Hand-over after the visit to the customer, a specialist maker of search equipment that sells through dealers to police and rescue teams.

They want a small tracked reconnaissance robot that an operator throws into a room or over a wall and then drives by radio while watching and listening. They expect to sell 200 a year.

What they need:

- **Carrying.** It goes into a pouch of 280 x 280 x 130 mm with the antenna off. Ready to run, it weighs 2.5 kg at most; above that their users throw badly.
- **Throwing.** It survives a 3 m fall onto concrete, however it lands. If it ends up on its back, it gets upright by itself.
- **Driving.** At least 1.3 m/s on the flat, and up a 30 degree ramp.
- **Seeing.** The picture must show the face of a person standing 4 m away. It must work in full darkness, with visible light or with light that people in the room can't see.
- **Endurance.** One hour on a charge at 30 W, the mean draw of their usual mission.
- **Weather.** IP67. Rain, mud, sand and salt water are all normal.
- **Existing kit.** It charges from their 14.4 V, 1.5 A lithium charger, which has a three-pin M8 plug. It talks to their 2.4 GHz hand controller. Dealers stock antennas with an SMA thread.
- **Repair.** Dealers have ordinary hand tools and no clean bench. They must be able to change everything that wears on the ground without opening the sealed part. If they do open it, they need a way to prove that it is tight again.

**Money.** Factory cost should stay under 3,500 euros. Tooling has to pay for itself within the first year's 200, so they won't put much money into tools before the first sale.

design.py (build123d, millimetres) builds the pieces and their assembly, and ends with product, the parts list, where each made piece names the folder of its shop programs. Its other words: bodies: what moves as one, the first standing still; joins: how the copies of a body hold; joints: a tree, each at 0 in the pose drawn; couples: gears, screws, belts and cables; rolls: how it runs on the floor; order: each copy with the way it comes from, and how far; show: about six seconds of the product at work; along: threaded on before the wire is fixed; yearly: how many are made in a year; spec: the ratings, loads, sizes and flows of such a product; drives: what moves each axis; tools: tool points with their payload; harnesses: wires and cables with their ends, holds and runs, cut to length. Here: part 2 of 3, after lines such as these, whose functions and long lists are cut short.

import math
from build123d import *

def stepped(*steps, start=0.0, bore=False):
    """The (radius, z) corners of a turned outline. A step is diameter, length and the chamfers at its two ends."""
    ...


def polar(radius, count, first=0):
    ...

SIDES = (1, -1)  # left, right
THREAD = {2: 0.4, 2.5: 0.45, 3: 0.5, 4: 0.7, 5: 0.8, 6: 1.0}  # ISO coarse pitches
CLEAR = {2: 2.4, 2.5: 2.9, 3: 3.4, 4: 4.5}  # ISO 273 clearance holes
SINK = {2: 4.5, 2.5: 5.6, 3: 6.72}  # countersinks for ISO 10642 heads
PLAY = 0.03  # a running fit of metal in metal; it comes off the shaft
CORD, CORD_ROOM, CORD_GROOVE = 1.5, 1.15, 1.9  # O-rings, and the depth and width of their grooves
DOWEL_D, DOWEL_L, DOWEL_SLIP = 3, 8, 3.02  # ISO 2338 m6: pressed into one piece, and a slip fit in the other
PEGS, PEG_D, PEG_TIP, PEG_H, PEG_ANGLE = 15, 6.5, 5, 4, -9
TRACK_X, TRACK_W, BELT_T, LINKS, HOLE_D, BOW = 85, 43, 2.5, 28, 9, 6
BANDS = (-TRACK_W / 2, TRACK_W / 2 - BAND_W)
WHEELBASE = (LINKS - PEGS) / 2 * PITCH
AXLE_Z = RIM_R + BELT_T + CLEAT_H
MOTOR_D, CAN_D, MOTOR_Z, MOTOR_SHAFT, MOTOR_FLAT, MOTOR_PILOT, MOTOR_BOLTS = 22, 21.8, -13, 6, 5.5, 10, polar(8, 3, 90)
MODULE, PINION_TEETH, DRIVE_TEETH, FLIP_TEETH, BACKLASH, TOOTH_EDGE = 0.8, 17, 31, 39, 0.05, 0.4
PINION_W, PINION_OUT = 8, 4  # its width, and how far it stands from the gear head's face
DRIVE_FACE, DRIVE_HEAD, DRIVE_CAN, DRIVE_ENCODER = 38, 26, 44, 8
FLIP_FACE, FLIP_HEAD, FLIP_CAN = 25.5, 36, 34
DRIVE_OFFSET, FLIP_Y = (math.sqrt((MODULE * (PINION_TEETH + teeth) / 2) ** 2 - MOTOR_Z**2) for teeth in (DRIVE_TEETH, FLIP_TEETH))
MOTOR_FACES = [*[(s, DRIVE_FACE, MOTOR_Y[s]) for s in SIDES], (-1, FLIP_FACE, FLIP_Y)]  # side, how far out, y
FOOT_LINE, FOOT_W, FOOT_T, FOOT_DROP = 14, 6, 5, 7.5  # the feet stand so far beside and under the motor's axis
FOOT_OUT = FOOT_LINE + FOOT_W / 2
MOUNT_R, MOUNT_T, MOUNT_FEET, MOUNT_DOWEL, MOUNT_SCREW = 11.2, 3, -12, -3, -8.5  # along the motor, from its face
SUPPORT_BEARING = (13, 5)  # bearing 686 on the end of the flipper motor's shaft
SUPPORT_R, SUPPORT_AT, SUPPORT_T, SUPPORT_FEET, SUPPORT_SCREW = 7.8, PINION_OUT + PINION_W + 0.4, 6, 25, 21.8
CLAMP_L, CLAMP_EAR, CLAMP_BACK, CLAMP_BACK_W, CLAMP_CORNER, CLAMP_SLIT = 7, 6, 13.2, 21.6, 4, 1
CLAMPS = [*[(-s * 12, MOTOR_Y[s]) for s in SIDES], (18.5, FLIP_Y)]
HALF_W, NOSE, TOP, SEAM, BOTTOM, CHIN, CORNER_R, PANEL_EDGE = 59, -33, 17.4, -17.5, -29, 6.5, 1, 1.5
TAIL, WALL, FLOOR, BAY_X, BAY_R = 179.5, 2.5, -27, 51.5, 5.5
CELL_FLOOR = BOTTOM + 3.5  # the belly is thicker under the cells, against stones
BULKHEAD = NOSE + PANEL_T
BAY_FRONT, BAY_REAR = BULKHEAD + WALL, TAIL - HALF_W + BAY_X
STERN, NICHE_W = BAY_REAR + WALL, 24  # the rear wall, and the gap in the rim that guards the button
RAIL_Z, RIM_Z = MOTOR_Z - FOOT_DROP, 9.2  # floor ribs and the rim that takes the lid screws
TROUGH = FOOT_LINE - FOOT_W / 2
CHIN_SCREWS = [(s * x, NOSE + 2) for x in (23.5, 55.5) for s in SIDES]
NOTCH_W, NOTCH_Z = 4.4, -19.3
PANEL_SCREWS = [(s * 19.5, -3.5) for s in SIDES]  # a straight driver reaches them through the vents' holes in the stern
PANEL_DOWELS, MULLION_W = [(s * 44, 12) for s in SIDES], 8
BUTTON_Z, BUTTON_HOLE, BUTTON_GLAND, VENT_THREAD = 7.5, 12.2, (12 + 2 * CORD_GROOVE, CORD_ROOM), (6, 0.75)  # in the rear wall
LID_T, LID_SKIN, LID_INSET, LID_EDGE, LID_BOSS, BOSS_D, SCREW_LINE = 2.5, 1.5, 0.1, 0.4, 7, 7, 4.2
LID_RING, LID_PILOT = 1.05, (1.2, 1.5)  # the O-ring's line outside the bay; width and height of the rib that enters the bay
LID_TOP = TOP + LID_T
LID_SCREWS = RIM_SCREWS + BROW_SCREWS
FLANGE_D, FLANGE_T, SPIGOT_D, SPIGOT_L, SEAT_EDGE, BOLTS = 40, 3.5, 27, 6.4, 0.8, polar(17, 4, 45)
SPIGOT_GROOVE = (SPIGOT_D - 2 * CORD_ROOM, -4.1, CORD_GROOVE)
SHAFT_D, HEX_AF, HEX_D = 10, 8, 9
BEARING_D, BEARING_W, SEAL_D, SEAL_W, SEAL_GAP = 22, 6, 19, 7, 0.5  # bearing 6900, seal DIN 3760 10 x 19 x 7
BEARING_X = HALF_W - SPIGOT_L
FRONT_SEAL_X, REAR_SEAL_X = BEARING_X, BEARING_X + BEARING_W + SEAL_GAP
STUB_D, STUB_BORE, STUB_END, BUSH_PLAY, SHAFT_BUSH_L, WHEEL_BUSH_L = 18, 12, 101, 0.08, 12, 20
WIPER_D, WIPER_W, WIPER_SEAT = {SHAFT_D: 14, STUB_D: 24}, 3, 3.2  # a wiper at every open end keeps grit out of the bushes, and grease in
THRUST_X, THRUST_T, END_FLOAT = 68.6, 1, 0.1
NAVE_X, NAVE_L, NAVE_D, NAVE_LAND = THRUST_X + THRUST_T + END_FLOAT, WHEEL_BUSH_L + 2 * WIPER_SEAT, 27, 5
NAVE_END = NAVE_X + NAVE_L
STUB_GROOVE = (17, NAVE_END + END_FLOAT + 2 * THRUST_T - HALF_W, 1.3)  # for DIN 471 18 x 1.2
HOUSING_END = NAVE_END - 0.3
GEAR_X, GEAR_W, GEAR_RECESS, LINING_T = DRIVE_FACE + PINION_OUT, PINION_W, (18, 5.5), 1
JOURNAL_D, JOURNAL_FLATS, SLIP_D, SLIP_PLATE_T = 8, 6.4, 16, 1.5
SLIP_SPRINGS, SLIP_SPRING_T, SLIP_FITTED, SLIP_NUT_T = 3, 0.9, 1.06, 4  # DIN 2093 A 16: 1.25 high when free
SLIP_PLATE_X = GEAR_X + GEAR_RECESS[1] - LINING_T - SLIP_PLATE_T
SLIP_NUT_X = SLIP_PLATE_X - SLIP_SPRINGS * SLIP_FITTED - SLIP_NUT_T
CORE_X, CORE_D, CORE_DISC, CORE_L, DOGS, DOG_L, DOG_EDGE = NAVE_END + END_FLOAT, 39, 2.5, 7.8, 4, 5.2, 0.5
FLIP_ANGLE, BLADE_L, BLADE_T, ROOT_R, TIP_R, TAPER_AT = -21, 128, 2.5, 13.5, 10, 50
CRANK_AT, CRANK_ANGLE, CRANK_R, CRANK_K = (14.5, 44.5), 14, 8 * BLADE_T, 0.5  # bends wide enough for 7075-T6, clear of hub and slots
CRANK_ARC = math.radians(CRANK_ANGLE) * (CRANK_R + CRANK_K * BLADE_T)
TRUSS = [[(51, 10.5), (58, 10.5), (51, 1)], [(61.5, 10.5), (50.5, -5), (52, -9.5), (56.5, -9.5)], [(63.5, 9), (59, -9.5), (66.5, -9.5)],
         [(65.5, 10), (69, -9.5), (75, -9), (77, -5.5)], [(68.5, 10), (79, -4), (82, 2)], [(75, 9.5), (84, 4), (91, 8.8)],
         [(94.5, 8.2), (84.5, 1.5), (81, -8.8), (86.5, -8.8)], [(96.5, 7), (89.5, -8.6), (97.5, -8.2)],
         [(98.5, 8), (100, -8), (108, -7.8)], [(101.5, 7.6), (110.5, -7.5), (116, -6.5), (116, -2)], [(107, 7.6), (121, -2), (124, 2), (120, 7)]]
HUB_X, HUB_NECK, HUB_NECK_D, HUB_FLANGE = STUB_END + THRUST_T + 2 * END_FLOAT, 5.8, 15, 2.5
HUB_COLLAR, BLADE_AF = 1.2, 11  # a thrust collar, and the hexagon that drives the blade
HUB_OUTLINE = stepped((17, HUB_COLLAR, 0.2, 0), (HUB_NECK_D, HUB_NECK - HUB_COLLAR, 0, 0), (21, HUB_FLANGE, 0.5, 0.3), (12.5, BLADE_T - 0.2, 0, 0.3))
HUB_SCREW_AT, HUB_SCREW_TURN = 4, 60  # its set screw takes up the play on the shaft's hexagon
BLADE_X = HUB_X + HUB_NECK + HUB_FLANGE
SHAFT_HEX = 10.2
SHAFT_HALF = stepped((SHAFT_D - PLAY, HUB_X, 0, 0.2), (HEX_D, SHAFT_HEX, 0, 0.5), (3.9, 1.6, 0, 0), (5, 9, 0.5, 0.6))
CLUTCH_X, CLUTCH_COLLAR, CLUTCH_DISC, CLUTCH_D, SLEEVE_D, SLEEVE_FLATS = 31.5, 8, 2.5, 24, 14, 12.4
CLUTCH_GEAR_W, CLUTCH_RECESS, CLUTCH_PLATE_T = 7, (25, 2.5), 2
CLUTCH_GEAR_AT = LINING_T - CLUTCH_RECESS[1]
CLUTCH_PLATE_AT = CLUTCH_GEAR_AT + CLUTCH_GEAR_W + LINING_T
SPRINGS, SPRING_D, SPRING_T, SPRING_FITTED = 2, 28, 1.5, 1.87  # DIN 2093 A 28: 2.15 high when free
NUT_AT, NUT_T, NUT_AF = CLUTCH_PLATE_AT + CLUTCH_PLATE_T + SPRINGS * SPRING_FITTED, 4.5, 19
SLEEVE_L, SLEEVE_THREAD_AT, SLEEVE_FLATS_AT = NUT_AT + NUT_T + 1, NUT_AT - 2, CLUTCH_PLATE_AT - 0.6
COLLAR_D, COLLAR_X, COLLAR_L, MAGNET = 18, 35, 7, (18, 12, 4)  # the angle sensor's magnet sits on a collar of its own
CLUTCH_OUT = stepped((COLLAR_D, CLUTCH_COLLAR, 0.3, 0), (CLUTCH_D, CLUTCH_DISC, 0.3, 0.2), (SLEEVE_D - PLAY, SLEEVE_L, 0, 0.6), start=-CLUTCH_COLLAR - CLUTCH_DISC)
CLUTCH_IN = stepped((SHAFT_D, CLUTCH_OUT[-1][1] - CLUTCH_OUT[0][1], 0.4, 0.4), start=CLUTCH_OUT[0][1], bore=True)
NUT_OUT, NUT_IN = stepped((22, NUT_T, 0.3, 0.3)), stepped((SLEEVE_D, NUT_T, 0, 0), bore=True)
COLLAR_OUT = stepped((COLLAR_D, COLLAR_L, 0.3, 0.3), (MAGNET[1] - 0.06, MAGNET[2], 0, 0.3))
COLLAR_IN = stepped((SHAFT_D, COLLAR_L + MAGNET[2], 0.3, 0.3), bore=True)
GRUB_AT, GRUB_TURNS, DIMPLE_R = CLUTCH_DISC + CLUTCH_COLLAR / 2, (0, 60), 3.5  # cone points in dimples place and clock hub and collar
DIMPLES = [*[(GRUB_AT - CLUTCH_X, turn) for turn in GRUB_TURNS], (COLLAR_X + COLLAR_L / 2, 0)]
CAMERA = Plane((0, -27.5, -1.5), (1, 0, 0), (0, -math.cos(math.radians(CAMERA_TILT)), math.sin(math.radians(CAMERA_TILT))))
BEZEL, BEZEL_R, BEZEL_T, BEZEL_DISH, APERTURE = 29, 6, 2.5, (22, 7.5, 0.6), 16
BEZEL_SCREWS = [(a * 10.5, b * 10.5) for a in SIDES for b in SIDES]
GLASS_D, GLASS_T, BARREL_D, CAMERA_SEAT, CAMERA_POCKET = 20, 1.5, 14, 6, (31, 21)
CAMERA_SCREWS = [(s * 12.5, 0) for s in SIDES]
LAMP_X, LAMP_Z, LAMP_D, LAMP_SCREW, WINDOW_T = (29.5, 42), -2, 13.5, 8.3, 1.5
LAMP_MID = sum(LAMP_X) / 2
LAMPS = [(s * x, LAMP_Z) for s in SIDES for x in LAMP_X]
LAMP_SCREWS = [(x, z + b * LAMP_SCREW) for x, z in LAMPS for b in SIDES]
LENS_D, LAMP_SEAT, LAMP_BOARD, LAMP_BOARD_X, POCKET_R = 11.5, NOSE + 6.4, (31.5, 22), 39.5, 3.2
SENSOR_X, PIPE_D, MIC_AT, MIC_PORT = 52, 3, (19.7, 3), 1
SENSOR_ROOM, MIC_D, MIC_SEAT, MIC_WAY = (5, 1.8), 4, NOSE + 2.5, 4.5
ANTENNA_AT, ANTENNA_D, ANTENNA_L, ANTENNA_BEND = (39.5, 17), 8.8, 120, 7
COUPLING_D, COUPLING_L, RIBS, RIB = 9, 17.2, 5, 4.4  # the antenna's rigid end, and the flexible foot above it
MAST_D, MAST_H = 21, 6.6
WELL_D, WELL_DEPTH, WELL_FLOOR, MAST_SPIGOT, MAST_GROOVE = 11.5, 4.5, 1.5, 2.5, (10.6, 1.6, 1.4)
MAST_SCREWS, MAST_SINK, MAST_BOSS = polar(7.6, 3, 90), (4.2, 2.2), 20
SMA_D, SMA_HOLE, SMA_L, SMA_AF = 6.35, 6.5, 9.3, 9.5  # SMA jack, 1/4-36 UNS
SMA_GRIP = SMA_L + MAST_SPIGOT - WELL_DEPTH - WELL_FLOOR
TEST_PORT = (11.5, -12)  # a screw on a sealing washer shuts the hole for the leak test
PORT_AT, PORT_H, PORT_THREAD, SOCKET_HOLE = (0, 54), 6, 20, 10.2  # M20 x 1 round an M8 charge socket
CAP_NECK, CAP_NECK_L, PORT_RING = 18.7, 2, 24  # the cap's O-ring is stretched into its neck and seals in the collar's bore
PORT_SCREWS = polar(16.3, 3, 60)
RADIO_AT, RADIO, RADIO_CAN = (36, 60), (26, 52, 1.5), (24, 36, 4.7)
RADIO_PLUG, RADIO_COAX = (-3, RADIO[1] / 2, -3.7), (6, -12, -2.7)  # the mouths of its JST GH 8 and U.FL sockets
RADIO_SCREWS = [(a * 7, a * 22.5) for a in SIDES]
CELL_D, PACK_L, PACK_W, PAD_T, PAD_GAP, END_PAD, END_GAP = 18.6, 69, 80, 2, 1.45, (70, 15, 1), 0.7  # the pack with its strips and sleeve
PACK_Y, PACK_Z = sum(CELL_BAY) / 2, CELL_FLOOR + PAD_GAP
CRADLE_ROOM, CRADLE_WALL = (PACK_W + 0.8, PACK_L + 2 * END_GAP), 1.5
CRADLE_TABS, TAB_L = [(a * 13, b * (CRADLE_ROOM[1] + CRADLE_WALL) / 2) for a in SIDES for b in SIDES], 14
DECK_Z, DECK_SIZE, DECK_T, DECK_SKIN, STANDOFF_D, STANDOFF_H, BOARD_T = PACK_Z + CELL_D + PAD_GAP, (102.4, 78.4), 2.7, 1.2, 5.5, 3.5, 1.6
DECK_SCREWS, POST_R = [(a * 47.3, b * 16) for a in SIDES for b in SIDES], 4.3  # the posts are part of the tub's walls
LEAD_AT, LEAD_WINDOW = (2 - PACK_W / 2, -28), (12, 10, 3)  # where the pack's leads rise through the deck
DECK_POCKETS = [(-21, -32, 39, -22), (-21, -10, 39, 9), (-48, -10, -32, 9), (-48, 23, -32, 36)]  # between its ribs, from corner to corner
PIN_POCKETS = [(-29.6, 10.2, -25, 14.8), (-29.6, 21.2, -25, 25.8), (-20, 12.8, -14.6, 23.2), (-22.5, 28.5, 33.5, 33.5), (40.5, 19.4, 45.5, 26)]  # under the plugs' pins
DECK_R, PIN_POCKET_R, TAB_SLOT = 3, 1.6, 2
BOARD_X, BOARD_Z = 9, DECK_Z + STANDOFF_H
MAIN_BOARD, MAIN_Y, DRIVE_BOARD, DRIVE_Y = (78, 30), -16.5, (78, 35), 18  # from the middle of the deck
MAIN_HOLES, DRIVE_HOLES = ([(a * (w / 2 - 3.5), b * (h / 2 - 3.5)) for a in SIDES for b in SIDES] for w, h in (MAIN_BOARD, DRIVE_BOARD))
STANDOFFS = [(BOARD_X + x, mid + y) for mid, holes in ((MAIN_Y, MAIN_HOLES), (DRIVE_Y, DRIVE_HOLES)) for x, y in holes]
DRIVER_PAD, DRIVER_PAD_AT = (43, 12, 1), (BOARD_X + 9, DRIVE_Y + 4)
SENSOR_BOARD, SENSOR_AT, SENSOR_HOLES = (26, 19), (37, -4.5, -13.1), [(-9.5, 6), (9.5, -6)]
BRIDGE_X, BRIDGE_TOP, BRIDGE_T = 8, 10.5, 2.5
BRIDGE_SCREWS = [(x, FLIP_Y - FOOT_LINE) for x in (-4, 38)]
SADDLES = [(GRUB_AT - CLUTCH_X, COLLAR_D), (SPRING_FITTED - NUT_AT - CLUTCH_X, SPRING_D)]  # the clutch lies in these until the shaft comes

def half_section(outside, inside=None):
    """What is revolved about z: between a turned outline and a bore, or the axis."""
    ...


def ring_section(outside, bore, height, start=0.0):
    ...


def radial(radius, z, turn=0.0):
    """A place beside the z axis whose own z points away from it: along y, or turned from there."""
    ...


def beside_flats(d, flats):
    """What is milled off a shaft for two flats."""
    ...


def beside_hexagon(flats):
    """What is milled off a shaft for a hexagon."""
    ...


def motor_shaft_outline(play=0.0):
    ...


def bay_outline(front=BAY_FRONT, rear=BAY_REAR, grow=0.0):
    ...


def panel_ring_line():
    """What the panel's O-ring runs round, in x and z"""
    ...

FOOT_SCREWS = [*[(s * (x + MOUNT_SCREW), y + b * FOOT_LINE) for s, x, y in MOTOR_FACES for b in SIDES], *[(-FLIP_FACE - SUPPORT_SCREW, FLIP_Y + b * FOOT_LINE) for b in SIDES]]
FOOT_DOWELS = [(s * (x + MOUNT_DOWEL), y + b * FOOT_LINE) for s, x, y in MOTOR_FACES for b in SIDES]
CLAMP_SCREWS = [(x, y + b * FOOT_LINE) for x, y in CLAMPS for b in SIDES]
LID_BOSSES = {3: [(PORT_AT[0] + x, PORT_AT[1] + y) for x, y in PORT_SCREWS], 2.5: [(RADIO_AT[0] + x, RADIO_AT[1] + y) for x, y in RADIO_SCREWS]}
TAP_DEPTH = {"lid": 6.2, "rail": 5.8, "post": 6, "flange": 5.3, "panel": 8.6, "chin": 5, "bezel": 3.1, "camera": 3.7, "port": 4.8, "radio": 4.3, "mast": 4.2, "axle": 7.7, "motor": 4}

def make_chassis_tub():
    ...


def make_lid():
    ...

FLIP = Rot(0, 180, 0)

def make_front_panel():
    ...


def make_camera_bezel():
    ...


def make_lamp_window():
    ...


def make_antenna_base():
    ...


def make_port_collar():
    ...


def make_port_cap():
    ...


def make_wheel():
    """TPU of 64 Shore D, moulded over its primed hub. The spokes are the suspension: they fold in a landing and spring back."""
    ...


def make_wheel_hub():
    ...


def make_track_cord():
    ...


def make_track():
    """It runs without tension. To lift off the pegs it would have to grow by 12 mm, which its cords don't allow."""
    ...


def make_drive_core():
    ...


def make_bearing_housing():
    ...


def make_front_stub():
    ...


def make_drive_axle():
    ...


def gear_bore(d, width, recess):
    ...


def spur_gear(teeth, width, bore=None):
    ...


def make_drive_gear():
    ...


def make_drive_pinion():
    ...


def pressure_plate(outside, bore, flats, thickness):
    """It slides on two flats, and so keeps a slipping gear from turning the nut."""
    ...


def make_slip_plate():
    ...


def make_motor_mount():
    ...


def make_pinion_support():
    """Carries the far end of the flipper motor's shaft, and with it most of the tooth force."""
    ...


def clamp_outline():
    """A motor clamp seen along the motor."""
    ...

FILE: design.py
def make_motor_clamp():
    """A slit collar round the motor's can. One of its two screws crosses the slit and draws it shut."""
    with BuildPart() as clamp:
        extrude(Plane.YZ * clamp_outline(), CLAMP_L / 2, both=True)
        Cylinder(CAN_D / 2, CLAMP_L, rotation=(0, 90, 0), mode=Mode.SUBTRACT)
        chamfer(clamp.edges().filter_by(GeomType.CIRCLE), 0.3)
        Box(CLAMP_L, FOOT_OUT, CLAMP_SLIT, align=(Align.CENTER, Align.MIN, Align.CENTER), mode=Mode.SUBTRACT)
        with Locations(*[(0, s * FOOT_LINE) for s in SIDES]):
            Hole(CLEAR[3] / 2)
    return clamp.part


# ---------------------------------------------------------------- flippers

def make_flipper_shaft():
    with BuildPart() as shaft:
        revolve(half_section([*[(r, -z) for r, z in SHAFT_HALF[:0:-1]], *SHAFT_HALF[1:]]), Axis.Z)
        for s in SIDES:
            extrude(Plane.XY.offset(s * HUB_X) * beside_hexagon(HEX_AF), s * SHAFT_HEX, mode=Mode.SUBTRACT)
        with Locations(*[radial(DIMPLE_R, z, turn) for z, turn in DIMPLES]):
            Cone(0, 2, 2, align=(Align.CENTER, Align.CENTER, Align.MIN), mode=Mode.SUBTRACT)
    return shaft.part


def make_flipper_hub():
    with BuildPart() as hub:
        revolve(half_section(HUB_OUTLINE), Axis.Z)
        extrude(Plane.XY.offset(HUB_NECK + HUB_FLANGE) * beside_hexagon(BLADE_AF), BLADE_T, mode=Mode.SUBTRACT)
        with BuildSketch():
            RegularPolygon(HEX_AF / 2, 6, major_radius=False)
        extrude(amount=HUB_OUTLINE[-1][1], mode=Mode.SUBTRACT)
        with Locations(radial(HUB_NECK_D / 2, HUB_SCREW_AT, HUB_SCREW_TURN)):
            Hole(3 / 2, HUB_NECK_D / 2)
    return hub.part


def flipper_blank():
    with BuildSketch() as blank:
        tip = BLADE_L - TIP_R
        with BuildLine():
            for s in SIDES:
                Polyline((0, s * ROOT_R), (TAPER_AT, s * ROOT_R), (tip, s * TIP_R))
            ThreePointArc((0, ROOT_R), (-ROOT_R, 0), (0, -ROOT_R))
            ThreePointArc((tip, TIP_R), (BLADE_L, 0), (tip, -TIP_R))
        make_face()
        with BuildSketch(mode=Mode.SUBTRACT):
            for corners in TRUSS:
                with BuildLine():
                    FilletPolyline(*corners, radius=0.6, close=True)
                make_face()
        RegularPolygon(BLADE_AF / 2, 6, major_radius=False, mode=Mode.SUBTRACT)
    return blank.sketch


def make_left_flipper():
    """Root, a bend outward, a slope, a bend back, and the pierced blade."""
    first, second = CRANK_AT
    slope, turn = second - first - CRANK_ARC, math.radians(CRANK_ANGLE)
    mid = CRANK_R + BLADE_T / 2
    reach, step = 2 * mid * math.sin(turn) + slope * math.cos(turn), 2 * mid * (1 - math.cos(turn)) + slope * math.sin(turn)
    begin, end = first - CRANK_ARC / 2, second + CRANK_ARC / 2
    with BuildPart() as flipper:
        with BuildSketch():
            add(flipper_blank())
            split(bisect_by=Plane.YZ.offset(begin), keep=Keep.BOTTOM)
        extrude(amount=BLADE_T, dir=(0, 0, 1))
        with BuildSketch(Plane.XZ):
            with BuildLine():
                for z in (0, BLADE_T):
                    up = JernArc((begin, z), (1, 0), CRANK_R + BLADE_T - z, CRANK_ANGLE)
                    run = PolarLine(up @ 1, slope, CRANK_ANGLE)
                    JernArc(run @ 1, run % 1, CRANK_R + z, -CRANK_ANGLE)
                Line((begin, 0), (begin, BLADE_T))
                Line((begin + reach, step), (begin + reach, step + BLADE_T))
            make_face()
        extrude(amount=ROOT_R, both=True)
        with BuildSketch(Plane((begin + reach - end, 0, step))):
            add(flipper_blank())
            split(bisect_by=Plane.YZ.offset(end), keep=Keep.TOP)
        extrude(amount=BLADE_T, dir=(0, 0, 1))
    return flipper.part


def make_right_flipper():
    with BuildPart() as flipper:
        mirror(make_left_flipper(), Plane.XY)
    return flipper.part


def make_clutch_hub():
    with BuildPart() as hub:
        revolve(half_section(CLUTCH_OUT, CLUTCH_IN), Axis.Z)
        extrude(Plane.XY.offset(SLEEVE_FLATS_AT) * beside_flats(SLEEVE_D, SLEEVE_FLATS), SLEEVE_L, mode=Mode.SUBTRACT)
        with Locations(*[radial(COLLAR_D / 2, -GRUB_AT, -turn) for turn in GRUB_TURNS]):
            Hole(4 / 2, COLLAR_D / 2 - DIMPLE_R)
    return hub.part


def make_clutch_gear():
    return spur_gear(FLIP_TEETH, CLUTCH_GEAR_W, gear_bore(SLEEVE_D, CLUTCH_GEAR_W, CLUTCH_RECESS))


def make_clutch_plate():
    return pressure_plate(CLUTCH_D, SLEEVE_D, SLEEVE_FLATS, CLUTCH_PLATE_T)


def make_clutch_nut():
    with BuildPart() as nut:
        revolve(half_section(NUT_OUT, NUT_IN), Axis.Z)
        Box(2 * NUT_AF, NUT_AF, 2 * NUT_T, mode=Mode.INTERSECT)
        with BuildSketch(Plane.YZ):  # a set screw locks the setting
            with Locations((0, NUT_T / 2)):
                Circle(2.5 / 2)
        extrude(amount=NUT_AF, mode=Mode.SUBTRACT)
    return nut.part


def make_encoder_collar():
    with BuildPart() as collar:
        revolve(half_section(COLLAR_OUT, COLLAR_IN), Axis.Z)
        with Locations(radial(COLLAR_D / 2, COLLAR_L / 2)):
            Hole(4 / 2, COLLAR_D / 2)
    return collar.part


# ---------------------------------------------------------------- carriers and boards

def make_cable_bridge():
    """Lifts the nose wires over the flipper shaft, carries the angle sensor under it, and cradles the clutch while the shaft goes in"""
    front, rail, back, (left, right) = -9.5, FLIP_Y - FOOT_OUT - 0.4, FLIP_Y - TROUGH, (50, -44)
    with BuildPart() as bridge:
        with BuildSketch(Plane.XY.offset(RAIL_Z)):
            Polygon((right, front), (17, front), (22, -14.5), (left, -14.5), (left, back), (-10, back), (-10, rail), (right, rail), align=None)
            with Locations((CLAMPS[2][0], rail)):
                Rectangle(CLAMP_L + 1, 2 * FOOT_W, align=(Align.CENTER, Align.MIN), mode=Mode.SUBTRACT)
        extrude(amount=BRIDGE_T)
        with Locations((24, -14.5, FLOOR), (right, front, FLOOR)):
            Box(20, 2, RAIL_Z - FLOOR, align=Align.MIN)
        for x, d in SADDLES:
            with BuildSketch(Plane.YZ.offset(x)):
                with Locations((rail, RAIL_Z)):
                    Rectangle(6, -RAIL_Z, align=(Align.MAX, Align.MIN))
                Circle(d / 2 + 0.4, mode=Mode.SUBTRACT)
            extrude(amount=1.5, both=True)
        with BuildSketch(Plane.YZ.offset(BRIDGE_X)) as hook:
            Polygon((front, RAIL_Z), (-3, RAIL_Z), (-3, 6), (6, 6), (6, BRIDGE_TOP), (front, BRIDGE_TOP), align=None)
            fillet(hook.vertices().group_by(Axis.Y)[-1], 3)
            Circle(SHAFT_D / 2 + 1, mode=Mode.SUBTRACT)
            with Locations((0, BRIDGE_TOP - 2.3)):
                Rectangle(3.5, 1.6, mode=Mode.SUBTRACT)  # for a cable tie
        extrude(amount=4, both=True)
        with BuildSketch(Plane(SENSOR_AT)):
            with Locations(*SENSOR_HOLES):
                Circle(2.75)
        extrude(amount=RAIL_Z - SENSOR_AT[2])
        with Locations(SENSOR_AT):
            with Locations(*SENSOR_HOLES):
                Hole(1.7 / 2, 8)
        with Locations(*[(x, y, RAIL_Z) for x, y in BRIDGE_SCREWS]):
            Hole(CLEAR[3] / 2, BRIDGE_T)
    return bridge.part


def make_battery_cradle():
    """A frame round the pack. Its ends lean on the floor ribs and, by four tabs, on the deck; its sides lean on the deck's posts."""
    foot, (x, y) = CELL_FLOOR, DECK_SCREWS[0]
    with BuildPart() as cradle:
        with BuildSketch(Plane.XY.offset(foot)):
            RectangleRounded(*[size + 2 * CRADLE_WALL for size in CRADLE_ROOM], CRADLE_WALL)
            with Locations(*[(0, s * y) for s in SIDES]):
                Rectangle(2 * (x - POST_R - 0.25), 2 * POST_R)
            Rectangle(*CRADLE_ROOM, mode=Mode.SUBTRACT)
        extrude(amount=DECK_Z - 0.2 - foot)
        with BuildSketch(Plane.XY.offset(foot)):
            with Locations(*CRADLE_TABS):
                Rectangle(TAB_L, CRADLE_WALL)
        extrude(amount=DECK_Z + DECK_T - foot)
    return cradle.part


def deck_pockets(pockets, corner):
    with BuildSketch() as outlines:
        for x0, y0, x1, y1 in pockets:
            with Locations((x0, y0)):
                RectangleRounded(x1 - x0, y1 - y0, corner, align=Align.MIN)
    return outlines.sketch


def make_deck():
    """Holds the battery down, carries both boards, and leads the drivers' heat through the tub's posts into the hull."""
    with BuildPart() as deck:
        with BuildSketch():
            RectangleRounded(*DECK_SIZE, DECK_R)
            with Locations(LEAD_AT):
                RectangleRounded(*LEAD_WINDOW, mode=Mode.SUBTRACT)
            with Locations(*CRADLE_TABS):
                SlotCenterToCenter(TAB_L, TAB_SLOT, mode=Mode.SUBTRACT)
        extrude(amount=DECK_T)
        for pockets, corner in ((DECK_POCKETS, POCKET_R), (PIN_POCKETS, PIN_POCKET_R)):
            extrude(Plane.XY.offset(DECK_SKIN) * deck_pockets(pockets, corner), DECK_T, mode=Mode.SUBTRACT)
        with Locations(*STANDOFFS):
            Cylinder(STANDOFF_D / 2, STANDOFF_H, align=(Align.CENTER, Align.CENTER, Align.MIN))
            Hole(2.5 / 2)
        with Locations(*[(x, y, DECK_T) for x, y in DECK_SCREWS]):
            CounterSinkHole(CLEAR[2.5] / 2, SINK[2.5] / 2, counter_sink_angle=90)
    return deck.part


def plate(width, length, thickness, corner=2, holes=(), d=0):
    with BuildPart() as flat:
        with BuildSketch():
            RectangleRounded(width, length, corner)
            if holes:
                with Locations(*holes):
                    Circle(d / 2, mode=Mode.SUBTRACT)
        extrude(amount=thickness)
    return flat.part


def make_battery_pad():
    return plate(62, PACK_L - 2, PAD_T)


def make_battery_end_pad():
    return plate(*END_PAD)


def make_driver_pad():
    return plate(*DRIVER_PAD)


def make_radio_pad():
    return plate(*RADIO_CAN[:2], 1)


def make_main_board():
    return plate(*MAIN_BOARD, BOARD_T, holes=MAIN_HOLES, d=2.7)


def make_drive_board():
    return plate(*DRIVE_BOARD, BOARD_T, holes=DRIVE_HOLES, d=2.7)


LAMP_HOLES = [(x - LAMP_BOARD_X, b * LAMP_SCREW) for x in LAMP_X for b in SIDES]


def make_lamp_board():
    return plate(*LAMP_BOARD, BOARD_T, 3, LAMP_HOLES, 2.2)


def make_encoder_board():
    return plate(*SENSOR_BOARD, BOARD_T, holes=SENSOR_HOLES, d=2.4)


# ---------------------------------------------------------------- bought parts

def make_ring(outside, bore, height, edge=0.0):
    with BuildPart() as ring:
        revolve(half_section(stepped((outside, height, edge, edge)), stepped((bore, height, edge, edge), bore=True)), Axis.Z)
    return ring.part


def make_disc(d, height, edge=0.0):
    with BuildPart() as disc:
        revolve(half_section(stepped((d, height, edge, edge))), Axis.Z)
    return disc.part


def make_screw(standard, d, length):
    """ISO 4762 cap, ISO 7380 button, ISO 10642 countersunk, ISO 4026 and 4027 set, or tapping screw."""
    r, key = d / 2, {2: 1.5, 2.2: 1.5, 2.5: 1.5, 3: 2, 4: 2.5}[d]
    shank = [(0.77 * r, -length), (r, 0.12 * d - length)]
    if standard == "ISO4762":
        head, key = [(r, 0), *stepped(({2: 3.8, 2.5: 4.5, 3: 5.5}[d], d, 0, 0.1 * d))], d - 0.5
    elif standard == "ISO10642":
        head = [(r, -0.62 * d), (1.12 * d, 0)]
    elif standard == "TAPPING":
        shank, head = [(0.2, -length), (r, 0.8 * d - length)], [(r, 0), *stepped((1.9 * d, 0.83 * d, 0, 0.7))]
    elif standard == "ISO4026":
        head, key = [(r, 0)], 1.5
    elif standard == "ISO4027":
        shank, head, key = [(0.2, -length), (r, r - 0.2 - length)], [(r, 0)], r
    else:
        head = [(r, 0), (0.95 * d, 0), (0.95 * d, 0.1 * d), (0.8 * d, 0.35 * d), (0.45 * d, 0.55 * d)]
    with BuildPart() as screw:
        revolve(half_section(shank + head), Axis.Z)
        with BuildSketch(Plane.XY.offset(head[-1][1])):
            RegularPolygon(key / 2, 6, major_radius=False)
        extrude(amount=-0.45 * d, mode=Mode.SUBTRACT)
    return screw.part


def make_nut(d, flats, height, collar=0.0):
    with BuildPart() as nut:
        with BuildSketch():
            RegularPolygon(flats / 2, 6, major_radius=False)
        extrude(amount=height)
        revolve(half_section(stepped((1.2 * flats, height, 0.09 * flats, 0.09 * flats))), Axis.Z, mode=Mode.INTERSECT)
        if collar:
            revolve(half_section(stepped((0.94 * flats, collar, 0, 0.6), start=height)), Axis.Z)
        Hole(d / 2)
    return nut.part


def make_o_ring(bore, cord=CORD):
    with BuildPart() as ring:
        Torus((bore + cord) / 2, cord / 2)
    return ring.part


def make_circlip(groove, thickness, width, lug):
    """DIN 471, sprung into its groove."""
    inner, across = groove / 2, 0.1 * groove + lug / 2
    with BuildPart() as ring:
        with BuildSketch():
            with Locations((0, 0.2 * width)):
                Circle(inner + 0.8 * width)
            Rectangle(2 * across + lug, inner + lug + 1, align=(Align.CENTER, Align.MAX))
            Circle(inner + lug, mode=Mode.INTERSECT)
            Circle(inner, mode=Mode.SUBTRACT)
            Rectangle(2 * across - lug, groove + lug, align=(Align.CENTER, Align.MAX), mode=Mode.SUBTRACT)
            with Locations(*[(s * across, -math.sqrt((inner + lug / 2) ** 2 - across**2)) for s in SIDES]):
                Circle(lug / 4.5, mode=Mode.SUBTRACT)
        extrude(amount=thickness)
    return ring.part


def make_laid_o_ring(outline):
    """An O-ring as it lies in a groove along an outline."""
    line = outline.face().outer_wire()
    with BuildPart() as ring:
        with BuildSketch(Plane(line @ 0, (0, 0, 1), line % 0)):
            Circle(CORD / 2)
        sweep(path=line)
    return ring.part


def make_wiper(shaft):
    """A narrow sealing ring; its lip points along z, toward the dirt."""
    r, outer, w = shaft / 2, WIPER_D[shaft] / 2, WIPER_W
    with BuildPart() as wiper:
        case = [(outer - 0.2, 0), (outer, 0.3), (outer, w), (outer - 0.8, w), (outer - 0.8, 0.9)]
        lip = [(r + 0.4, 0), (r + 0.3, 0.9), (r - 0.1, w - 1), (r + 0.5, w - 0.6), (r + 0.9, 0.9)]
        revolve(half_section(case, lip), Axis.Z)
    return wiper.part


def make_shaft_seal():
    """Its lip points along z, toward the water."""
    r, outer, w = SHAFT_D / 2, SEAL_D / 2, SEAL_W
    with BuildPart() as seal:
        case = [(outer - 0.3, 0), (outer, 0.5), (outer, w - 0.5), (outer - 0.3, w), (outer - 1.2, w), (outer - 1.2, 1.4)]
        lip = [(r + 1.1, 0), (r + 1, 1.4), (r - 0.1, w - 2), (r + 1.1, w - 0.8), (r + 2.4, w - 1.3), (r + 2.4, w - 3), (r + 1.6, 1.4)]
        revolve(half_section(case, lip), Axis.Z)
    return seal.part


def make_gear_motor(head, can, encoder=0):
    """The gear head's face lies on z = 0 and the motor runs down from it."""
    steps = [(MOTOR_D - 2, encoder, 1, 0)] * bool(encoder) + [(CAN_D, can, 0.6, 0.3), (MOTOR_D, head, 0.4, 0.4), (MOTOR_PILOT - PLAY, 2, 0, 0.3)]
    with BuildPart() as motor:
        revolve(half_section(stepped(*steps, start=-head - can - encoder)), Axis.Z)
        Cylinder(MOTOR_SHAFT / 2 + 0.02, 16.2, mode=Mode.SUBTRACT)
        with Locations(*MOTOR_BOLTS):
            Hole(2 / 2, TAP_DEPTH["motor"])
    return motor.part


def make_motor_shaft(length):
    with BuildPart() as shaft:
        revolve(half_section(stepped((MOTOR_SHAFT - PLAY, 8 + PINION_OUT, 0, 0), start=-8)), Axis.Z)
        extrude(Plane.XY.offset(PINION_OUT) * motor_shaft_outline(PLAY), length - PINION_OUT)
    return shaft.part


def make_battery_pack():
    """Four cells side by side, with the protection board along the last, in one sleeve."""
    with BuildPart() as pack:
        with BuildSketch(Plane.XZ):
            with Locations(*[(PACK_W / 2 - CELL_D * (k + 0.5), CELL_D / 2) for k in range(4)]):
                Circle(CELL_D / 2)
            with Locations((-PACK_W / 2, CELL_D / 2)):
                RectangleRounded(PACK_W - CELL_D / 2, CELL_D - 2, 1, align=(Align.MIN, Align.CENTER))
        extrude(amount=PACK_L / 2, both=True)
    return pack.part


def make_camera():
    """It looks along z; its ears bear on z = 0."""
    with BuildPart() as camera:
        with BuildSketch():
            RectangleRounded(19, 19, 1.5)
        extrude(amount=-8)
        with BuildSketch():
            RectangleRounded(30, 6, 2)
            with Locations(*CAMERA_SCREWS):
                Circle(CLEAR[2] / 2, mode=Mode.SUBTRACT)
        extrude(amount=-2)
        revolve(half_section(stepped((BARREL_D, 4, 0, 0.5)), [(0, 0), (0, 3.8), (2, 3.6), (3.5, 3), (5, 4)]), Axis.Z)
    return camera.part


def make_lamp_lens():
    """A collimator that stands over its emitter."""
    height = LAMP_SEAT - NOSE - WINDOW_T - 0.3
    with BuildPart() as lens:
        revolve(half_section([(3.8, 0), (LENS_D / 2 - 0.05, height - 1.5), (LENS_D / 2 - 0.05, height)], [(3, 0), (3, 2.4), (0, 2.4), (0, height)]), Axis.Z)
    return lens.part


def make_radio():
    """Its carrier hangs under z = 0, the shield above, the sockets below."""
    with BuildPart() as radio:
        with BuildSketch():
            RectangleRounded(*RADIO[:2], 2)
            with Locations(*RADIO_SCREWS):
                Circle(CLEAR[2.5] / 2, mode=Mode.SUBTRACT)
        extrude(amount=-RADIO[2])
        Box(*RADIO_CAN, align=(Align.CENTER, Align.CENTER, Align.MIN))
        with Locations(RADIO_PLUG):
            Box(13.3, 5, 4.4, align=(Align.CENTER, Align.MAX, Align.CENTER))
        with Locations(RADIO_COAX):
            Cylinder(1, 1.2, align=(Align.CENTER, Align.CENTER, Align.MIN))
    return radio.part


def make_antenna_jack():
    """A right-angle SMA bulkhead jack; its sealing flange bears on z = 0."""
    with BuildPart() as jack:
        with BuildSketch():
            RegularPolygon(SMA_AF / 2, 6, major_radius=False)
        extrude(amount=-2)
        with Locations((0, 0, -5)):
            Box(6, 6, 6)
        with Locations((0, 5, -5.5)):
            Cylinder(1.5, 6, rotation=(90, 0, 0))
        revolve(half_section(stepped((SMA_D, SMA_L, 0, 0.4))), Axis.Z)
    return jack.part


def make_antenna():
    r, knee = ANTENNA_D / 2, COUPLING_L + RIBS * RIB
    foot = stepped((COUPLING_D, COUPLING_L - 1, 0.5, 0))
    for k in range(RIBS):
        z = COUPLING_L + k * RIB
        foot += [(r - 1, z), (r - 1, z + 0.8), (r - 0.1, z + 1.8), (r - 0.1, z + 3.4)]
    with BuildPart() as whip:
        revolve(half_section([(r, -1), (r, 4), (r - 0.5, ANTENNA_L)]), Axis.Z)
        fillet(whip.edges().sort_by(Axis.Z)[-1], 3)
    with BuildPart() as antenna:
        revolve(half_section([*foot, (r - 1, knee), (r - 1, knee + 2)]), Axis.Z)
        with Locations(Location((0, 0, knee + 1.5), (0, -ANTENNA_BEND, 0))):
            add(whip.part)
        Cylinder(SMA_D / 2, 2 * SMA_GRIP, mode=Mode.SUBTRACT)
    return antenna.part


SOCKET_PINS = polar(1.7, 3, 30)

def make_charge_socket():
    """M8 A-coded panel socket; its flange bears on z = 0."""
    with BuildPart() as socket:
        revolve(half_section(stepped((10, 12, 0, 0), (13, 3, 0, 0.4), start=-12)), Axis.Z)
        revolve(ring_section(8, 5.4, 7, -4), Axis.Z, mode=Mode.SUBTRACT)
        with Locations(*SOCKET_PINS):
            Cylinder(0.5, 8, mode=Mode.SUBTRACT)
            with Locations((0, 0, -13.5)):
                Cylinder(0.7, 3)
    return socket.part


def make_power_button():
    with BuildPart() as body:
        revolve(half_section(stepped((10, 6, 0, 0), (12, 12, 0, 0), (18, 1.5, 0, 0.8), start=-18)), Axis.Z)
        with Locations((-2.5, 0, -20.5), (2.5, 0, -20.5)):
            Box(0.5, 2.2, 5)
        Cylinder(4.6, 5, mode=Mode.SUBTRACT)
    return body.part


def make_vent():
    with BuildPart() as vent:
        with BuildSketch():
            RegularPolygon(5, 6, major_radius=False)
        extrude(amount=2.5)
        revolve(half_section(stepped((VENT_THREAD[0], 7, 0.5, 0), (9.5, 4, 0, 1), start=-7)), Axis.Z)
    return vent.part


def make_disc_spring(outside, guide, thickness, fitted):
    inner, outer = guide / 2 + 0.1, outside / 2
    with BuildPart() as spring:
        revolve(half_section([(outer, 0), (outer, thickness)], [(inner, fitted - thickness), (inner, fitted)]), Axis.Z)
    return spring.part


# ---------------------------------------------------------------- assembly

CHASSIS = Pos(0, 0, AXLE_Z)


def at(x, y, z):
    return CHASSIS * Pos(x, y, z)


def side(s, x, y=0.0, z=0.0, turn=0.0):
    """A place x out from the middle on side s, whose z points outward."""
    return CHASSIS * Plane((s * x, y, z), (0, s, 0), (s, 0, 0)).location * Rot(0, 0, turn)


def ahead(x, y, z, turn=0.0):
    """A place whose z points forward."""
    return at(x, y, z) * Rot(90, 0, turn)


def astern(x, y, z):
    return at(x, y, z) * Rot(-90, 0, 0)


def meshed(across, gear_turn, gear_teeth):
    """How far a pinion is turned when its teeth lie in the gear's gaps."""
    line = math.degrees(math.atan2(MOTOR_Z, across))
    return Rot(0, 0, line + 180 - (180 - (line - gear_turn) * gear_teeth) / PINION_TEETH)


def stacked(count, fitted):
    """Disc springs in series, from a nut's face at z = 0 upward; the first bears on the nut with its inner edge."""
    return [Location((0, 0, (k | 1) * fitted), (180 * (k + 1), 0, 0)) for k in range(count)]


PEG_STEP = 360 / PEGS
WHEELS = [(1, WHEELBASE, 180 - PEG_ANGLE - 7.5 * PEG_STEP), (-1, WHEELBASE, PEG_ANGLE + 0.5 * PEG_STEP), (1, 0, 180 - PEG_ANGLE - 4 * PEG_STEP), (-1, 0, PEG_ANGLE + PEG_STEP)]
REAR = WHEELS[:2]
MOTORS = [side(s, x, y, MOTOR_Z) for s, x, y in MOTOR_FACES]
ROTORS = [*[motor * meshed(-DRIVE_OFFSET, turn, DRIVE_TEETH) for motor, (_, _, turn) in zip(MOTORS, REAR)], MOTORS[2] * meshed(-FLIP_Y, -FLIP_ANGLE, FLIP_TEETH)]
SHAFT, CLUTCH, COLLAR = side(1, 0, turn=FLIP_ANGLE), side(-1, CLUTCH_X, turn=-FLIP_ANGLE), side(1, COLLAR_X, turn=FLIP_ANGLE)
HUBS = [side(1, HUB_X, turn=FLIP_ANGLE), side(-1, HUB_X, turn=-FLIP_ANGLE - 2 * HUB_SCREW_TURN)]
GRUBS = [SHAFT * radial(DIMPLE_R + 0.2 + 5, z, turn) for z, turn in DIMPLES]
HUB_SCREWS = [hub * radial((HEX_AF - PLAY) / 2 + 5, HUB_SCREW_AT, HUB_SCREW_TURN) for hub in HUBS]
EYE, DECK, MAST, PORT = CHASSIS * CAMERA.location, at(0, PACK_Y, DECK_Z), at(*ANTENNA_AT, LID_TOP), at(*PORT_AT, LID_TOP)
BUTTON = astern(0, STERN, BUTTON_Z)
STUB_TIPS = [side(s, (HOUSING_END if y else STUB_END) - WIPER_SEAT, y) for s, y, _ in WHEELS]


def on_axles(*outs):
    """Places so far out on the left drive axle, then on the right."""
    return [side(s, x, y, turn=turn) for s, y, turn in REAR for x in outs]


if __name__ == "__main__":
    def copies(piece, places):
        return [place * piece for place in places]

    assembly = Compound(children=[
        CHASSIS * make_chassis_tub(),  # Chassis tub
        CHASSIS * make_lid(),  # Lid
        at(0, 0, TOP + CORD_ROOM / 2) * make_laid_o_ring(bay_outline(grow=LID_RING)),  # Lid O-ring
        *copies(make_screw("ISO10642", 2.5, 8), [at(x, y, LID_TOP) for x, y in LID_SCREWS]),  # Lid screw
        at(*TEST_PORT, LID_TOP) * make_ring(5, 2.6, 1),  # Test port washer
        at(*TEST_PORT, LID_TOP + 1) * make_screw("ISO4762", 2.5, 5),  # Test port screw
        CHASSIS * make_front_panel(),  # Front panel
        ahead(0, BULKHEAD - CORD_ROOM / 2, 0) * make_laid_o_ring(panel_ring_line()),  # Panel O-ring
        *copies(make_disc(DOWEL_D, DOWEL_L, 0.3), [*[ahead(x, BAY_FRONT, z) for x, z in PANEL_DOWELS], *[at(x, y, RAIL_Z - DOWEL_L / 2) for x, y in FOOT_DOWELS]]),  # Dowel
        *copies(make_screw("ISO7380", 4, 10), [astern(x, BAY_FRONT, z) for x, z in PANEL_SCREWS]),  # Panel screw
        *copies(make_screw("ISO4762", 2, 6), [at(x, y, NOTCH_Z) * FLIP for x, y in CHIN_SCREWS]),  # Chin screw
        EYE * make_camera_bezel(),  # Camera bezel
        *copies(make_screw("ISO10642", 2, 5), [EYE * Pos(x, y, BEZEL_T) for x, y in BEZEL_SCREWS]),  # Bezel screw
        EYE * Pos(0, 0, -GLASS_T) * make_disc(GLASS_D, GLASS_T, 0.2),  # Camera window
        EYE * Pos(0, 0, -GLASS_T - CORD_ROOM / 2) * make_o_ring(17),  # Window O-ring
        EYE * Pos(0, 0, -CAMERA_SEAT) * make_camera(),  # Camera
        *copies(make_screw("ISO4762", 2, 5), [EYE * Pos(x, y, -CAMERA_SEAT - 2) * FLIP for x, y in CAMERA_SCREWS]),  # Camera screw
        *copies(make_lamp_window(), [ahead(s * LAMP_MID, NOSE + WINDOW_T, LAMP_Z) for s in SIDES]),  # Lamp window
        *copies(make_lamp_lens(), [ahead(x, LAMP_SEAT, z) for x, z in LAMPS]),  # Lamp lens
        *copies(make_lamp_board(), [ahead(s * LAMP_BOARD_X, LAMP_SEAT + BOARD_T, LAMP_Z, 90 - 90 * s) for s in SIDES]),  # Lamp board
        *copies(make_screw("ISO4762", 2, 8), [astern(x, LAMP_SEAT + BOARD_T, z) for x, z in LAMP_SCREWS]),  # Lamp screw
        astern(-SENSOR_X, NOSE, LAMP_Z) * make_disc(PIPE_D - 0.06, 4.5, 0.2),  # Light pipe
        astern(MIC_AT[0], MIC_SEAT, MIC_AT[1]) * make_disc(MIC_D, 1.5, 0.1),  # Microphone
        astern(MIC_AT[0], MIC_SEAT + 2, MIC_AT[1]) * make_ring(MIC_D + 0.2, 2.8, 12),  # Microphone grommet

        *copies(make_track(), [side(1, s * TRACK_X) for s in SIDES]),  # Track
        *copies(make_track_cord(), [side(1, s * TRACK_X + z) for s in SIDES for z in BANDS]),  # Track cord
        *copies(make_wheel(), [side(s, TRACK_X, y, turn=turn) for s, y, turn in WHEELS]),  # Wheel
        *copies(make_wheel_hub(), [side(s, TRACK_X, y, turn=turn) for s, y, turn in WHEELS]),  # Wheel hub
        *copies(make_ring(STUB_D + 2, STUB_D, WHEEL_BUSH_L, 0.3), [side(s, NAVE_X + WIPER_SEAT, y) for s, y, _ in WHEELS]),  # Wheel bush
        *copies(make_wiper(STUB_D), [place for s, y, _ in WHEELS for place in (side(s, NAVE_X + WIPER_SEAT, y) * FLIP, side(s, NAVE_END - WIPER_SEAT, y))]),  # Wheel wiper
        *copies(make_ring(28, STUB_D + 0.2, THRUST_T), [*[side(s, THRUST_X, y) for s, y, _ in WHEELS], *[side(s, NAVE_END + END_FLOAT) for s in SIDES]]),  # Thrust washer
        *copies(make_o_ring(SPIGOT_D - CORD_ROOM - CORD), [side(s, HALF_W + SPIGOT_GROOVE[1] + CORD_GROOVE / 2, y) for s, y, _ in WHEELS]),  # Flange O-ring
        *copies(make_screw("ISO4762", 3, 8), [side(s, HALF_W + FLANGE_T, y) * Pos(bolt) for s, y, _ in WHEELS for bolt in BOLTS]),  # Flange screw
        *copies(make_shaft_seal(), [side(s, REAR_SEAL_X if y else FRONT_SEAL_X, y) for s, y, _ in WHEELS]),  # Shaft seal
        *copies(make_wiper(SHAFT_D), STUB_TIPS),  # Shaft wiper
        *copies(make_ring(STUB_BORE, SHAFT_D - PLAY + BUSH_PLAY, SHAFT_BUSH_L, 0.3), [*[tip * FLIP for tip in STUB_TIPS], *[side(s, FRONT_SEAL_X + SEAL_W) for s in SIDES]]),  # Shaft bush
        *copies(make_bearing_housing(), [side(s, HALF_W, WHEELBASE) for s in SIDES]),  # Bearing housing
        *copies(make_ring(BEARING_D, 14.4, BEARING_W, 0.3), [side(s, BEARING_X, WHEELBASE) for s in SIDES]),  # Bearing outer ring
        *copies(make_ring(13.8, SHAFT_D, BEARING_W, 0.3), [side(s, BEARING_X, WHEELBASE) for s in SIDES]),  # Bearing inner ring
        *copies(make_drive_axle(), on_axles(0)),  # Drive axle
        *copies(make_drive_gear(), on_axles(GEAR_X)),  # Drive gear
        *copies(make_ring(SLIP_D, JOURNAL_D + 0.1, LINING_T), on_axles(GEAR_X + GEAR_W, SLIP_PLATE_X + SLIP_PLATE_T)),  # Slip washer
        *copies(make_slip_plate(), on_axles(SLIP_PLATE_X)),  # Slip plate
        *copies(make_disc_spring(SLIP_D, JOURNAL_D, SLIP_SPRING_T, SLIP_FITTED), [nut * place for nut in on_axles(SLIP_NUT_X + SLIP_NUT_T) for place in stacked(SLIP_SPRINGS, SLIP_FITTED)]),  # Slip spring
        *copies(make_nut(JOURNAL_D, 13, SLIP_NUT_T), on_axles(SLIP_NUT_X)),  # Slip nut
        *copies(make_drive_core(), on_axles(CORE_X)),  # Drive core
        *copies(make_ring(16, 4.3, 1.2), on_axles(CORE_X + CORE_L)),  # Axle washer
        *copies(make_screw("ISO7380", 4, 8), on_axles(CORE_X + CORE_L + 1.2)),  # Axle screw
        *copies(make_front_stub(), [side(s, HALF_W) for s in SIDES]),  # Front stub
        *copies(make_ring(25, STUB_D + 0.1, THRUST_T), [side(s, HALF_W + STUB_GROOVE[1] - THRUST_T) for s in SIDES]),  # Idler shim
        *copies(make_circlip(STUB_GROOVE[0], 1.2, 2.4, 3.9), [side(s, HALF_W + STUB_GROOVE[1] + 0.05) for s in SIDES]),  # Idler circlip

        SHAFT * make_flipper_shaft(),  # Flipper shaft
        *copies(make_ring(STUB_D, SHAFT_D + 0.2, THRUST_T), [side(s, STUB_END) for s in SIDES]),  # Shaft washer
        *copies(make_flipper_hub(), HUBS),  # Flipper hub
        *copies(make_screw("ISO4026", 3, 5), HUB_SCREWS),  # Hub screw
        side(1, BLADE_X, turn=FLIP_ANGLE) * make_left_flipper(),  # Left flipper
        side(1, -BLADE_X, turn=FLIP_ANGLE) * make_right_flipper(),  # Right flipper
        *copies(make_ring(15, 5.3, 2, 0.2), [side(s, BLADE_X + BLADE_T) for s in SIDES]),  # Flipper washer
        *copies(make_nut(5, 8, 4.7, 1.5), [side(s, BLADE_X + BLADE_T + 2) for s in SIDES]),  # Flipper nut
        CLUTCH * make_clutch_hub(),  # Clutch hub
        CLUTCH * Pos(0, 0, CLUTCH_GEAR_AT) * make_clutch_gear(),  # Clutch gear
        *copies(make_ring(CLUTCH_D, SLEEVE_D + 0.1, LINING_T), [CLUTCH * Pos(0, 0, z) for z in (0, CLUTCH_PLATE_AT - LINING_T)]),  # Clutch washer
        CLUTCH * Pos(0, 0, CLUTCH_PLATE_AT) * make_clutch_plate(),  # Clutch plate
        *copies(make_disc_spring(SPRING_D, SLEEVE_D, SPRING_T, SPRING_FITTED), [CLUTCH * Pos(0, 0, NUT_AT) * FLIP * place for place in stacked(SPRINGS, SPRING_FITTED)]),  # Disc spring
        CLUTCH * Pos(0, 0, NUT_AT) * make_clutch_nut(),  # Clutch nut
        CLUTCH * radial((SLEEVE_D - PLAY) / 2 + 4, NUT_AT + NUT_T / 2, -90) * make_screw("ISO4026", 2.5, 4),  # Clutch screw
        COLLAR * make_encoder_collar(),  # Encoder collar
        COLLAR * Pos(0, 0, COLLAR_L) * make_ring(*MAGNET),  # Encoder magnet
        *copies(make_screw("ISO4027", 4, 5), GRUBS),  # Collar screw

        *copies(make_gear_motor(DRIVE_HEAD, DRIVE_CAN, DRIVE_ENCODER), MOTORS[:2]),  # Track motor
        *copies(make_motor_shaft(PINION_OUT + PINION_W), ROTORS[:2]),  # Track motor shaft
        MOTORS[2] * make_gear_motor(FLIP_HEAD, FLIP_CAN),  # Flipper motor
        ROTORS[2] * make_motor_shaft(SUPPORT_AT + SUPPORT_BEARING[1]),  # Flipper motor shaft
        *copies(make_drive_pinion(), [place * Pos(0, 0, PINION_OUT) for place in ROTORS]),  # Drive pinion
        *copies(make_motor_mount(), MOTORS),  # Motor mount
        *copies(make_screw("ISO10642", 2, 6), [place * Pos(x, y, MOUNT_T) for place in MOTORS for x, y in MOTOR_BOLTS]),  # Motor screw
        MOTORS[2] * make_pinion_support(),  # Pinion support
        MOTORS[2] * Pos(0, 0, SUPPORT_AT) * make_ring(SUPPORT_BEARING[0], 8.8, SUPPORT_BEARING[1], 0.15),  # Pinion bearing outer ring
        MOTORS[2] * Pos(0, 0, SUPPORT_AT) * make_ring(8.2, MOTOR_SHAFT, SUPPORT_BEARING[1], 0.15),  # Pinion bearing inner ring
        *copies(make_screw("ISO4762", 3, 10), [at(x, y, RAIL_Z + FOOT_T) for x, y in FOOT_SCREWS]),  # Mount screw
        *copies(make_motor_clamp(), [at(x, y, MOTOR_Z) for x, y in CLAMPS]),  # Motor clamp
        *copies(make_screw("ISO7380", 3, 18), [at(x, y, MOTOR_Z + CLAMP_EAR) for x, y in CLAMP_SCREWS]),  # Clamp screw

        CHASSIS * make_cable_bridge(),  # Cable bridge
        *copies(make_screw("ISO7380", 3, 6), [at(x, y, RAIL_Z + BRIDGE_T) for x, y in BRIDGE_SCREWS]),  # Bridge screw
        at(*SENSOR_AT) * make_encoder_board(),  # Encoder board
        *copies(make_screw("TAPPING", 2.2, 6.5), [at(*SENSOR_AT) * Pos(x, y, BOARD_T) for x, y in SENSOR_HOLES]),  # Encoder screw
        at(0, PACK_Y, 0) * make_battery_cradle(),  # Battery cradle
        *copies(make_battery_pad(), [at(2, PACK_Y, z - (PAD_T - PAD_GAP) / 2) for z in (CELL_FLOOR, PACK_Z + CELL_D)]),  # Battery pad
        *copies(make_battery_end_pad(), [ahead(0, PACK_Y + s * CRADLE_ROOM[1] / 2, PACK_Z + CELL_D / 2) * Rot(0, 90 - 90 * s, 0) for s in SIDES]),  # Battery end pad
        at(0, PACK_Y, PACK_Z) * make_battery_pack(),  # Battery pack
        DECK * make_deck(),  # Deck
        *copies(make_screw("ISO10642", 2.5, 8), [DECK * Pos(x, y, DECK_T) for x, y in DECK_SCREWS]),  # Deck screw
        DECK * Pos(*DRIVER_PAD_AT, (DECK_T + STANDOFF_H - DRIVER_PAD[2]) / 2) * make_driver_pad(),  # Driver pad
        at(BOARD_X, PACK_Y + MAIN_Y, BOARD_Z) * make_main_board(),  # Main board
        at(BOARD_X, PACK_Y + DRIVE_Y, BOARD_Z) * make_drive_board(),  # Drive board
        *copies(make_screw("ISO7380", 2.5, 5), [DECK * Pos(x, y, STANDOFF_H + BOARD_T) for x, y in STANDOFFS]),  # Board screw
        BUTTON * make_power_button(),  # Power button
        BUTTON * Pos(0, 0, -BUTTON_GLAND[1] / 2) * make_o_ring(12),  # Button O-ring
        BUTTON * Pos(0, 0, -1) * make_disc(9, 2.8, 0.25),  # Button plunger
        BUTTON * Pos(0, 0, -WALL - 3) * make_nut(12, 14, 3),  # Button nut
        *copies(make_vent(), [astern(x, STERN, z) for x, z in PANEL_SCREWS]),  # Vent

        at(*RADIO_AT, LID_TOP - LID_BOSS) * make_radio(),  # Radio
        at(*RADIO_AT, LID_TOP - LID_SKIN - 0.9) * make_radio_pad(),  # Radio pad
        *copies(make_screw("ISO7380", 2.5, 5), [at(x, y, LID_TOP - LID_BOSS - RADIO[2]) * FLIP for x, y in LID_BOSSES[2.5]]),  # Radio screw
        MAST * Pos(0, 0, -WELL_DEPTH - WELL_FLOOR) * make_antenna_jack(),  # Antenna jack
        MAST * Pos(0, 0, -WELL_DEPTH) * make_nut(SMA_D, 8, 1.8),  # Jack nut
        MAST * make_antenna_base(),  # Antenna base
        MAST * Pos(0, 0, MAST_GROOVE[1] + MAST_GROOVE[2] / 2) * make_o_ring((MAST_GROOVE[0] + COUPLING_D) / 2 - 1, 1),  # Antenna O-ring
        *copies(make_screw("ISO4762", 2, 8), [MAST * Pos(x, y, MAST_H - MAST_SINK[1]) for x, y in MAST_SCREWS]),  # Base screw
        MAST * Pos(0, 0, -MAST_SPIGOT) * make_antenna(),  # Antenna
        PORT * make_charge_socket(),  # Charge socket
        PORT * Pos(0, 0, -LID_SKIN - 2.5) * make_nut(10, 12, 2.5),  # Socket nut
        PORT * make_port_collar(),  # Port collar
        *copies(make_screw("ISO10642", 3, 10), [PORT * Pos(x, y, PORT_H) for x, y in PORT_SCREWS]),  # Port screw
        PORT * Pos(0, 0, CORD_ROOM / 2) * make_o_ring(PORT_RING),  # Port O-ring
        PORT * Pos(0, 0, PORT_H - CAP_NECK_L + CORD / 2) * make_o_ring(CAP_NECK + CORD_ROOM - CORD),  # Cap O-ring
        PORT * Pos(0, 0, PORT_H) * make_port_cap(),  # Port cap
    ])


# ---------------------------------------------------------------- product

def each(name, first, last=None):
    """The names of copies 1 to first, or first to last."""
    return [f"{name}-{k}" for k in (range(1, first + 1) if last is None else range(first, last + 1))]


def spot(x, y, z):
    return [x, y, z + AXLE_Z]


def thread(d, pitch, start, end, male=False, place=(0, 0)):
    return {"male": male, "d": d, "pitch": pitch, "from": [*place, start], "to": [*place, end]}


def put(names, way=None, travel=30, **more):
    return {"put": [names] if isinstance(names, str) else names, **({"from": list(way), "travel": travel} if way else {}), **more}


def group(name, *steps):
    return {"group": name, "steps": list(steps)}


def unit(name, material, finish, grams, *threads):
    return {"bought": name, "material": material, "finish": finish, "grams": grams, **({"threads": list(threads)} if threads else {})}


UP, DOWN, FORE, AFT, LEFT, RIGHT = (0, 0, 1), (0, 0, -1), (0, -1, 0), (0, 1, 0), (1, 0, 0), (-1, 0, 0)
BLACK = "#26282b anodised"
MADE = {
    ("aluminium 7075-T6", BLACK): ["Chassis tub", "Bearing housing", "Front stub", "Drive core", "Wheel hub"],
    ("aluminium 6061-T6", BLACK): ["Lid", "Front panel", "Camera bezel", "Antenna base", "Port collar"],
    ("aluminium 7075-T6", "anodised aluminium"): ["Left flipper", "Right flipper"],
    ("aluminium 7075-T6", "aluminium"): ["Deck", "Motor mount", "Pinion support"],
    ("aluminium 6061-T6", "aluminium"): ["Motor clamp", "Encoder collar"],
    ("stainless steel 420", "stainless steel"): ["Drive axle", "Flipper shaft"],
    ("stainless steel 420", "#6c7074 tumbled steel"): ["Flipper hub", "Slip plate", "Clutch plate"],
    ("stainless steel 303", "stainless steel"): ["Clutch nut"],
    ("alloy steel 42CrMo4", "blackened steel"): ["Drive gear", "Drive pinion", "Clutch hub", "Clutch gear"],
    ("TPU", "black plastic"): ["Wheel"],
    ("acetal (POM)", "black plastic"): ["Port cap"],
    ("PA12", "grey plastic"): ["Cable bridge", "Battery cradle"],
    ("PC", "clear"): ["Lamp window"],
    ("rubber NR", "black rubber"): ["Track"],
    ("silicone", "grey rubber"): ["Driver pad", "Radio pad"],
    ("foam", "dark grey foam"): ["Battery pad", "Battery end pad"],
    ("FR4", "green"): ["Main board", "Drive board", "Lamp board", "Encoder board"],
}
# Machine screws, set screws and the slip nuts go in with medium thread locker; the flipper nuts have locking collars.
# Tightening: M2 0.2, M2.5 0.5, M3 1 (0.3 on the cable bridge), M4 2 and flipper nuts 3 N m.
FASTENERS = {
    "Lid screw": "ISO10642 M2.5x8", "Test port screw": "ISO4762 M2.5x5", "Panel screw": "ISO7380 M4x10", "Chin screw": "ISO4762 M2x6", "Bezel screw": "ISO10642 M2x5",
    "Camera screw": "ISO4762 M2x5", "Lamp screw": "ISO4762 M2x8", "Dowel": "ISO2338 3x8", "Flange screw": "ISO4762 M3x8", "Slip nut": "ISO4035 M8x1",
    "Axle screw": "ISO7380 M4x8", "Flipper nut": "ISO7040 M5", "Hub screw": "ISO4026 M3x5", "Clutch screw": "ISO4026 M2.5x4",
    "Motor screw": "ISO10642 M2x6", "Mount screw": "ISO4762 M3x10", "Clamp screw": "ISO7380 M3x18", "Bridge screw": "ISO7380 M3x6", "Encoder screw": "TAPPING 2.2x6.5",
    "Deck screw": "ISO10642 M2.5x8", "Board screw": "ISO7380 M2.5x5", "Radio screw": "ISO7380 M2.5x5", "Base screw": "ISO4762 M2x8", "Port screw": "ISO10642 M3x10",
}
DARK = ("Lid screw", "Test port screw", "Bezel screw", "Flange screw", "Base screw", "Flipper nut")
TRACK_MOTOR = "planetary gear motor 22 mm, 14.4 V, 20 W, 14:1, 560 rpm, 0.31 N m, 1.7 A, encoder; the head bears 0.9 N m briefly and 150 N radially"
FLIPPER_MOTOR = "planetary gear motor 22 mm, high-torque head, 14.4 V, 14 W, 172:1, 46 rpm, 2.2 N m, 1 A; the head bears 3.3 N m briefly and 150 N radially"
FACE_THREADS = [thread(2, THREAD[2], 0, -TAP_DEPTH["motor"], place=bolt) for bolt in MOTOR_BOLTS]
BUSH_STOCK = "PPS with solid lubricant"  # takes up under 0.1% of water
POWER_BUTTON = "panel push button 12 mm, latching, flush, 2 A, IP67"
SOCKET = "sealed charge socket M8 A, 3 pins, 60 V, 3 A, IP67"
JACK = "SMA bulkhead jack, right angle, sealed IP67"
PIECES = {
    **{name: {"folder": name.lower().replace(" ", "_"), "material": material, "finish": finish} for (material, finish), names in MADE.items() for name in names},
    **{name: {"bought": size, "finish": "#3a3c40 black oxide on stainless" if name in DARK else "stainless steel"} for name, size in FASTENERS.items()},
    "Bearing outer ring": {"bought": "BEARING 6900"},
    "Bearing inner ring": {"bought": "BEARING 6900"},
    "Pinion bearing outer ring": {"bought": "BEARING 686"},
    "Pinion bearing inner ring": {"bought": "BEARING 686"},
    "Window O-ring": {"bought": "ORING 17x1.5"},
    "Flange O-ring": {"bought": "ORING 24x1.5"},
    "Button O-ring": {"bought": "ORING 12x1.5"},
    "Antenna O-ring": {"bought": "ORING 9x1"},
    "Port O-ring": {"bought": "ORING 24x1.5"},
    "Cap O-ring": {"bought": "ORING 18x1.5"},
    "Lid O-ring": unit("O-ring 180 x 1.5, silicone, 50 Shore A", "silicone", "black rubber", 1.2),  # both stay in their grooves by 2% of stretch
    "Panel O-ring": unit("O-ring 87 x 1.5, silicone, 50 Shore A", "silicone", "black rubber", 0.6),
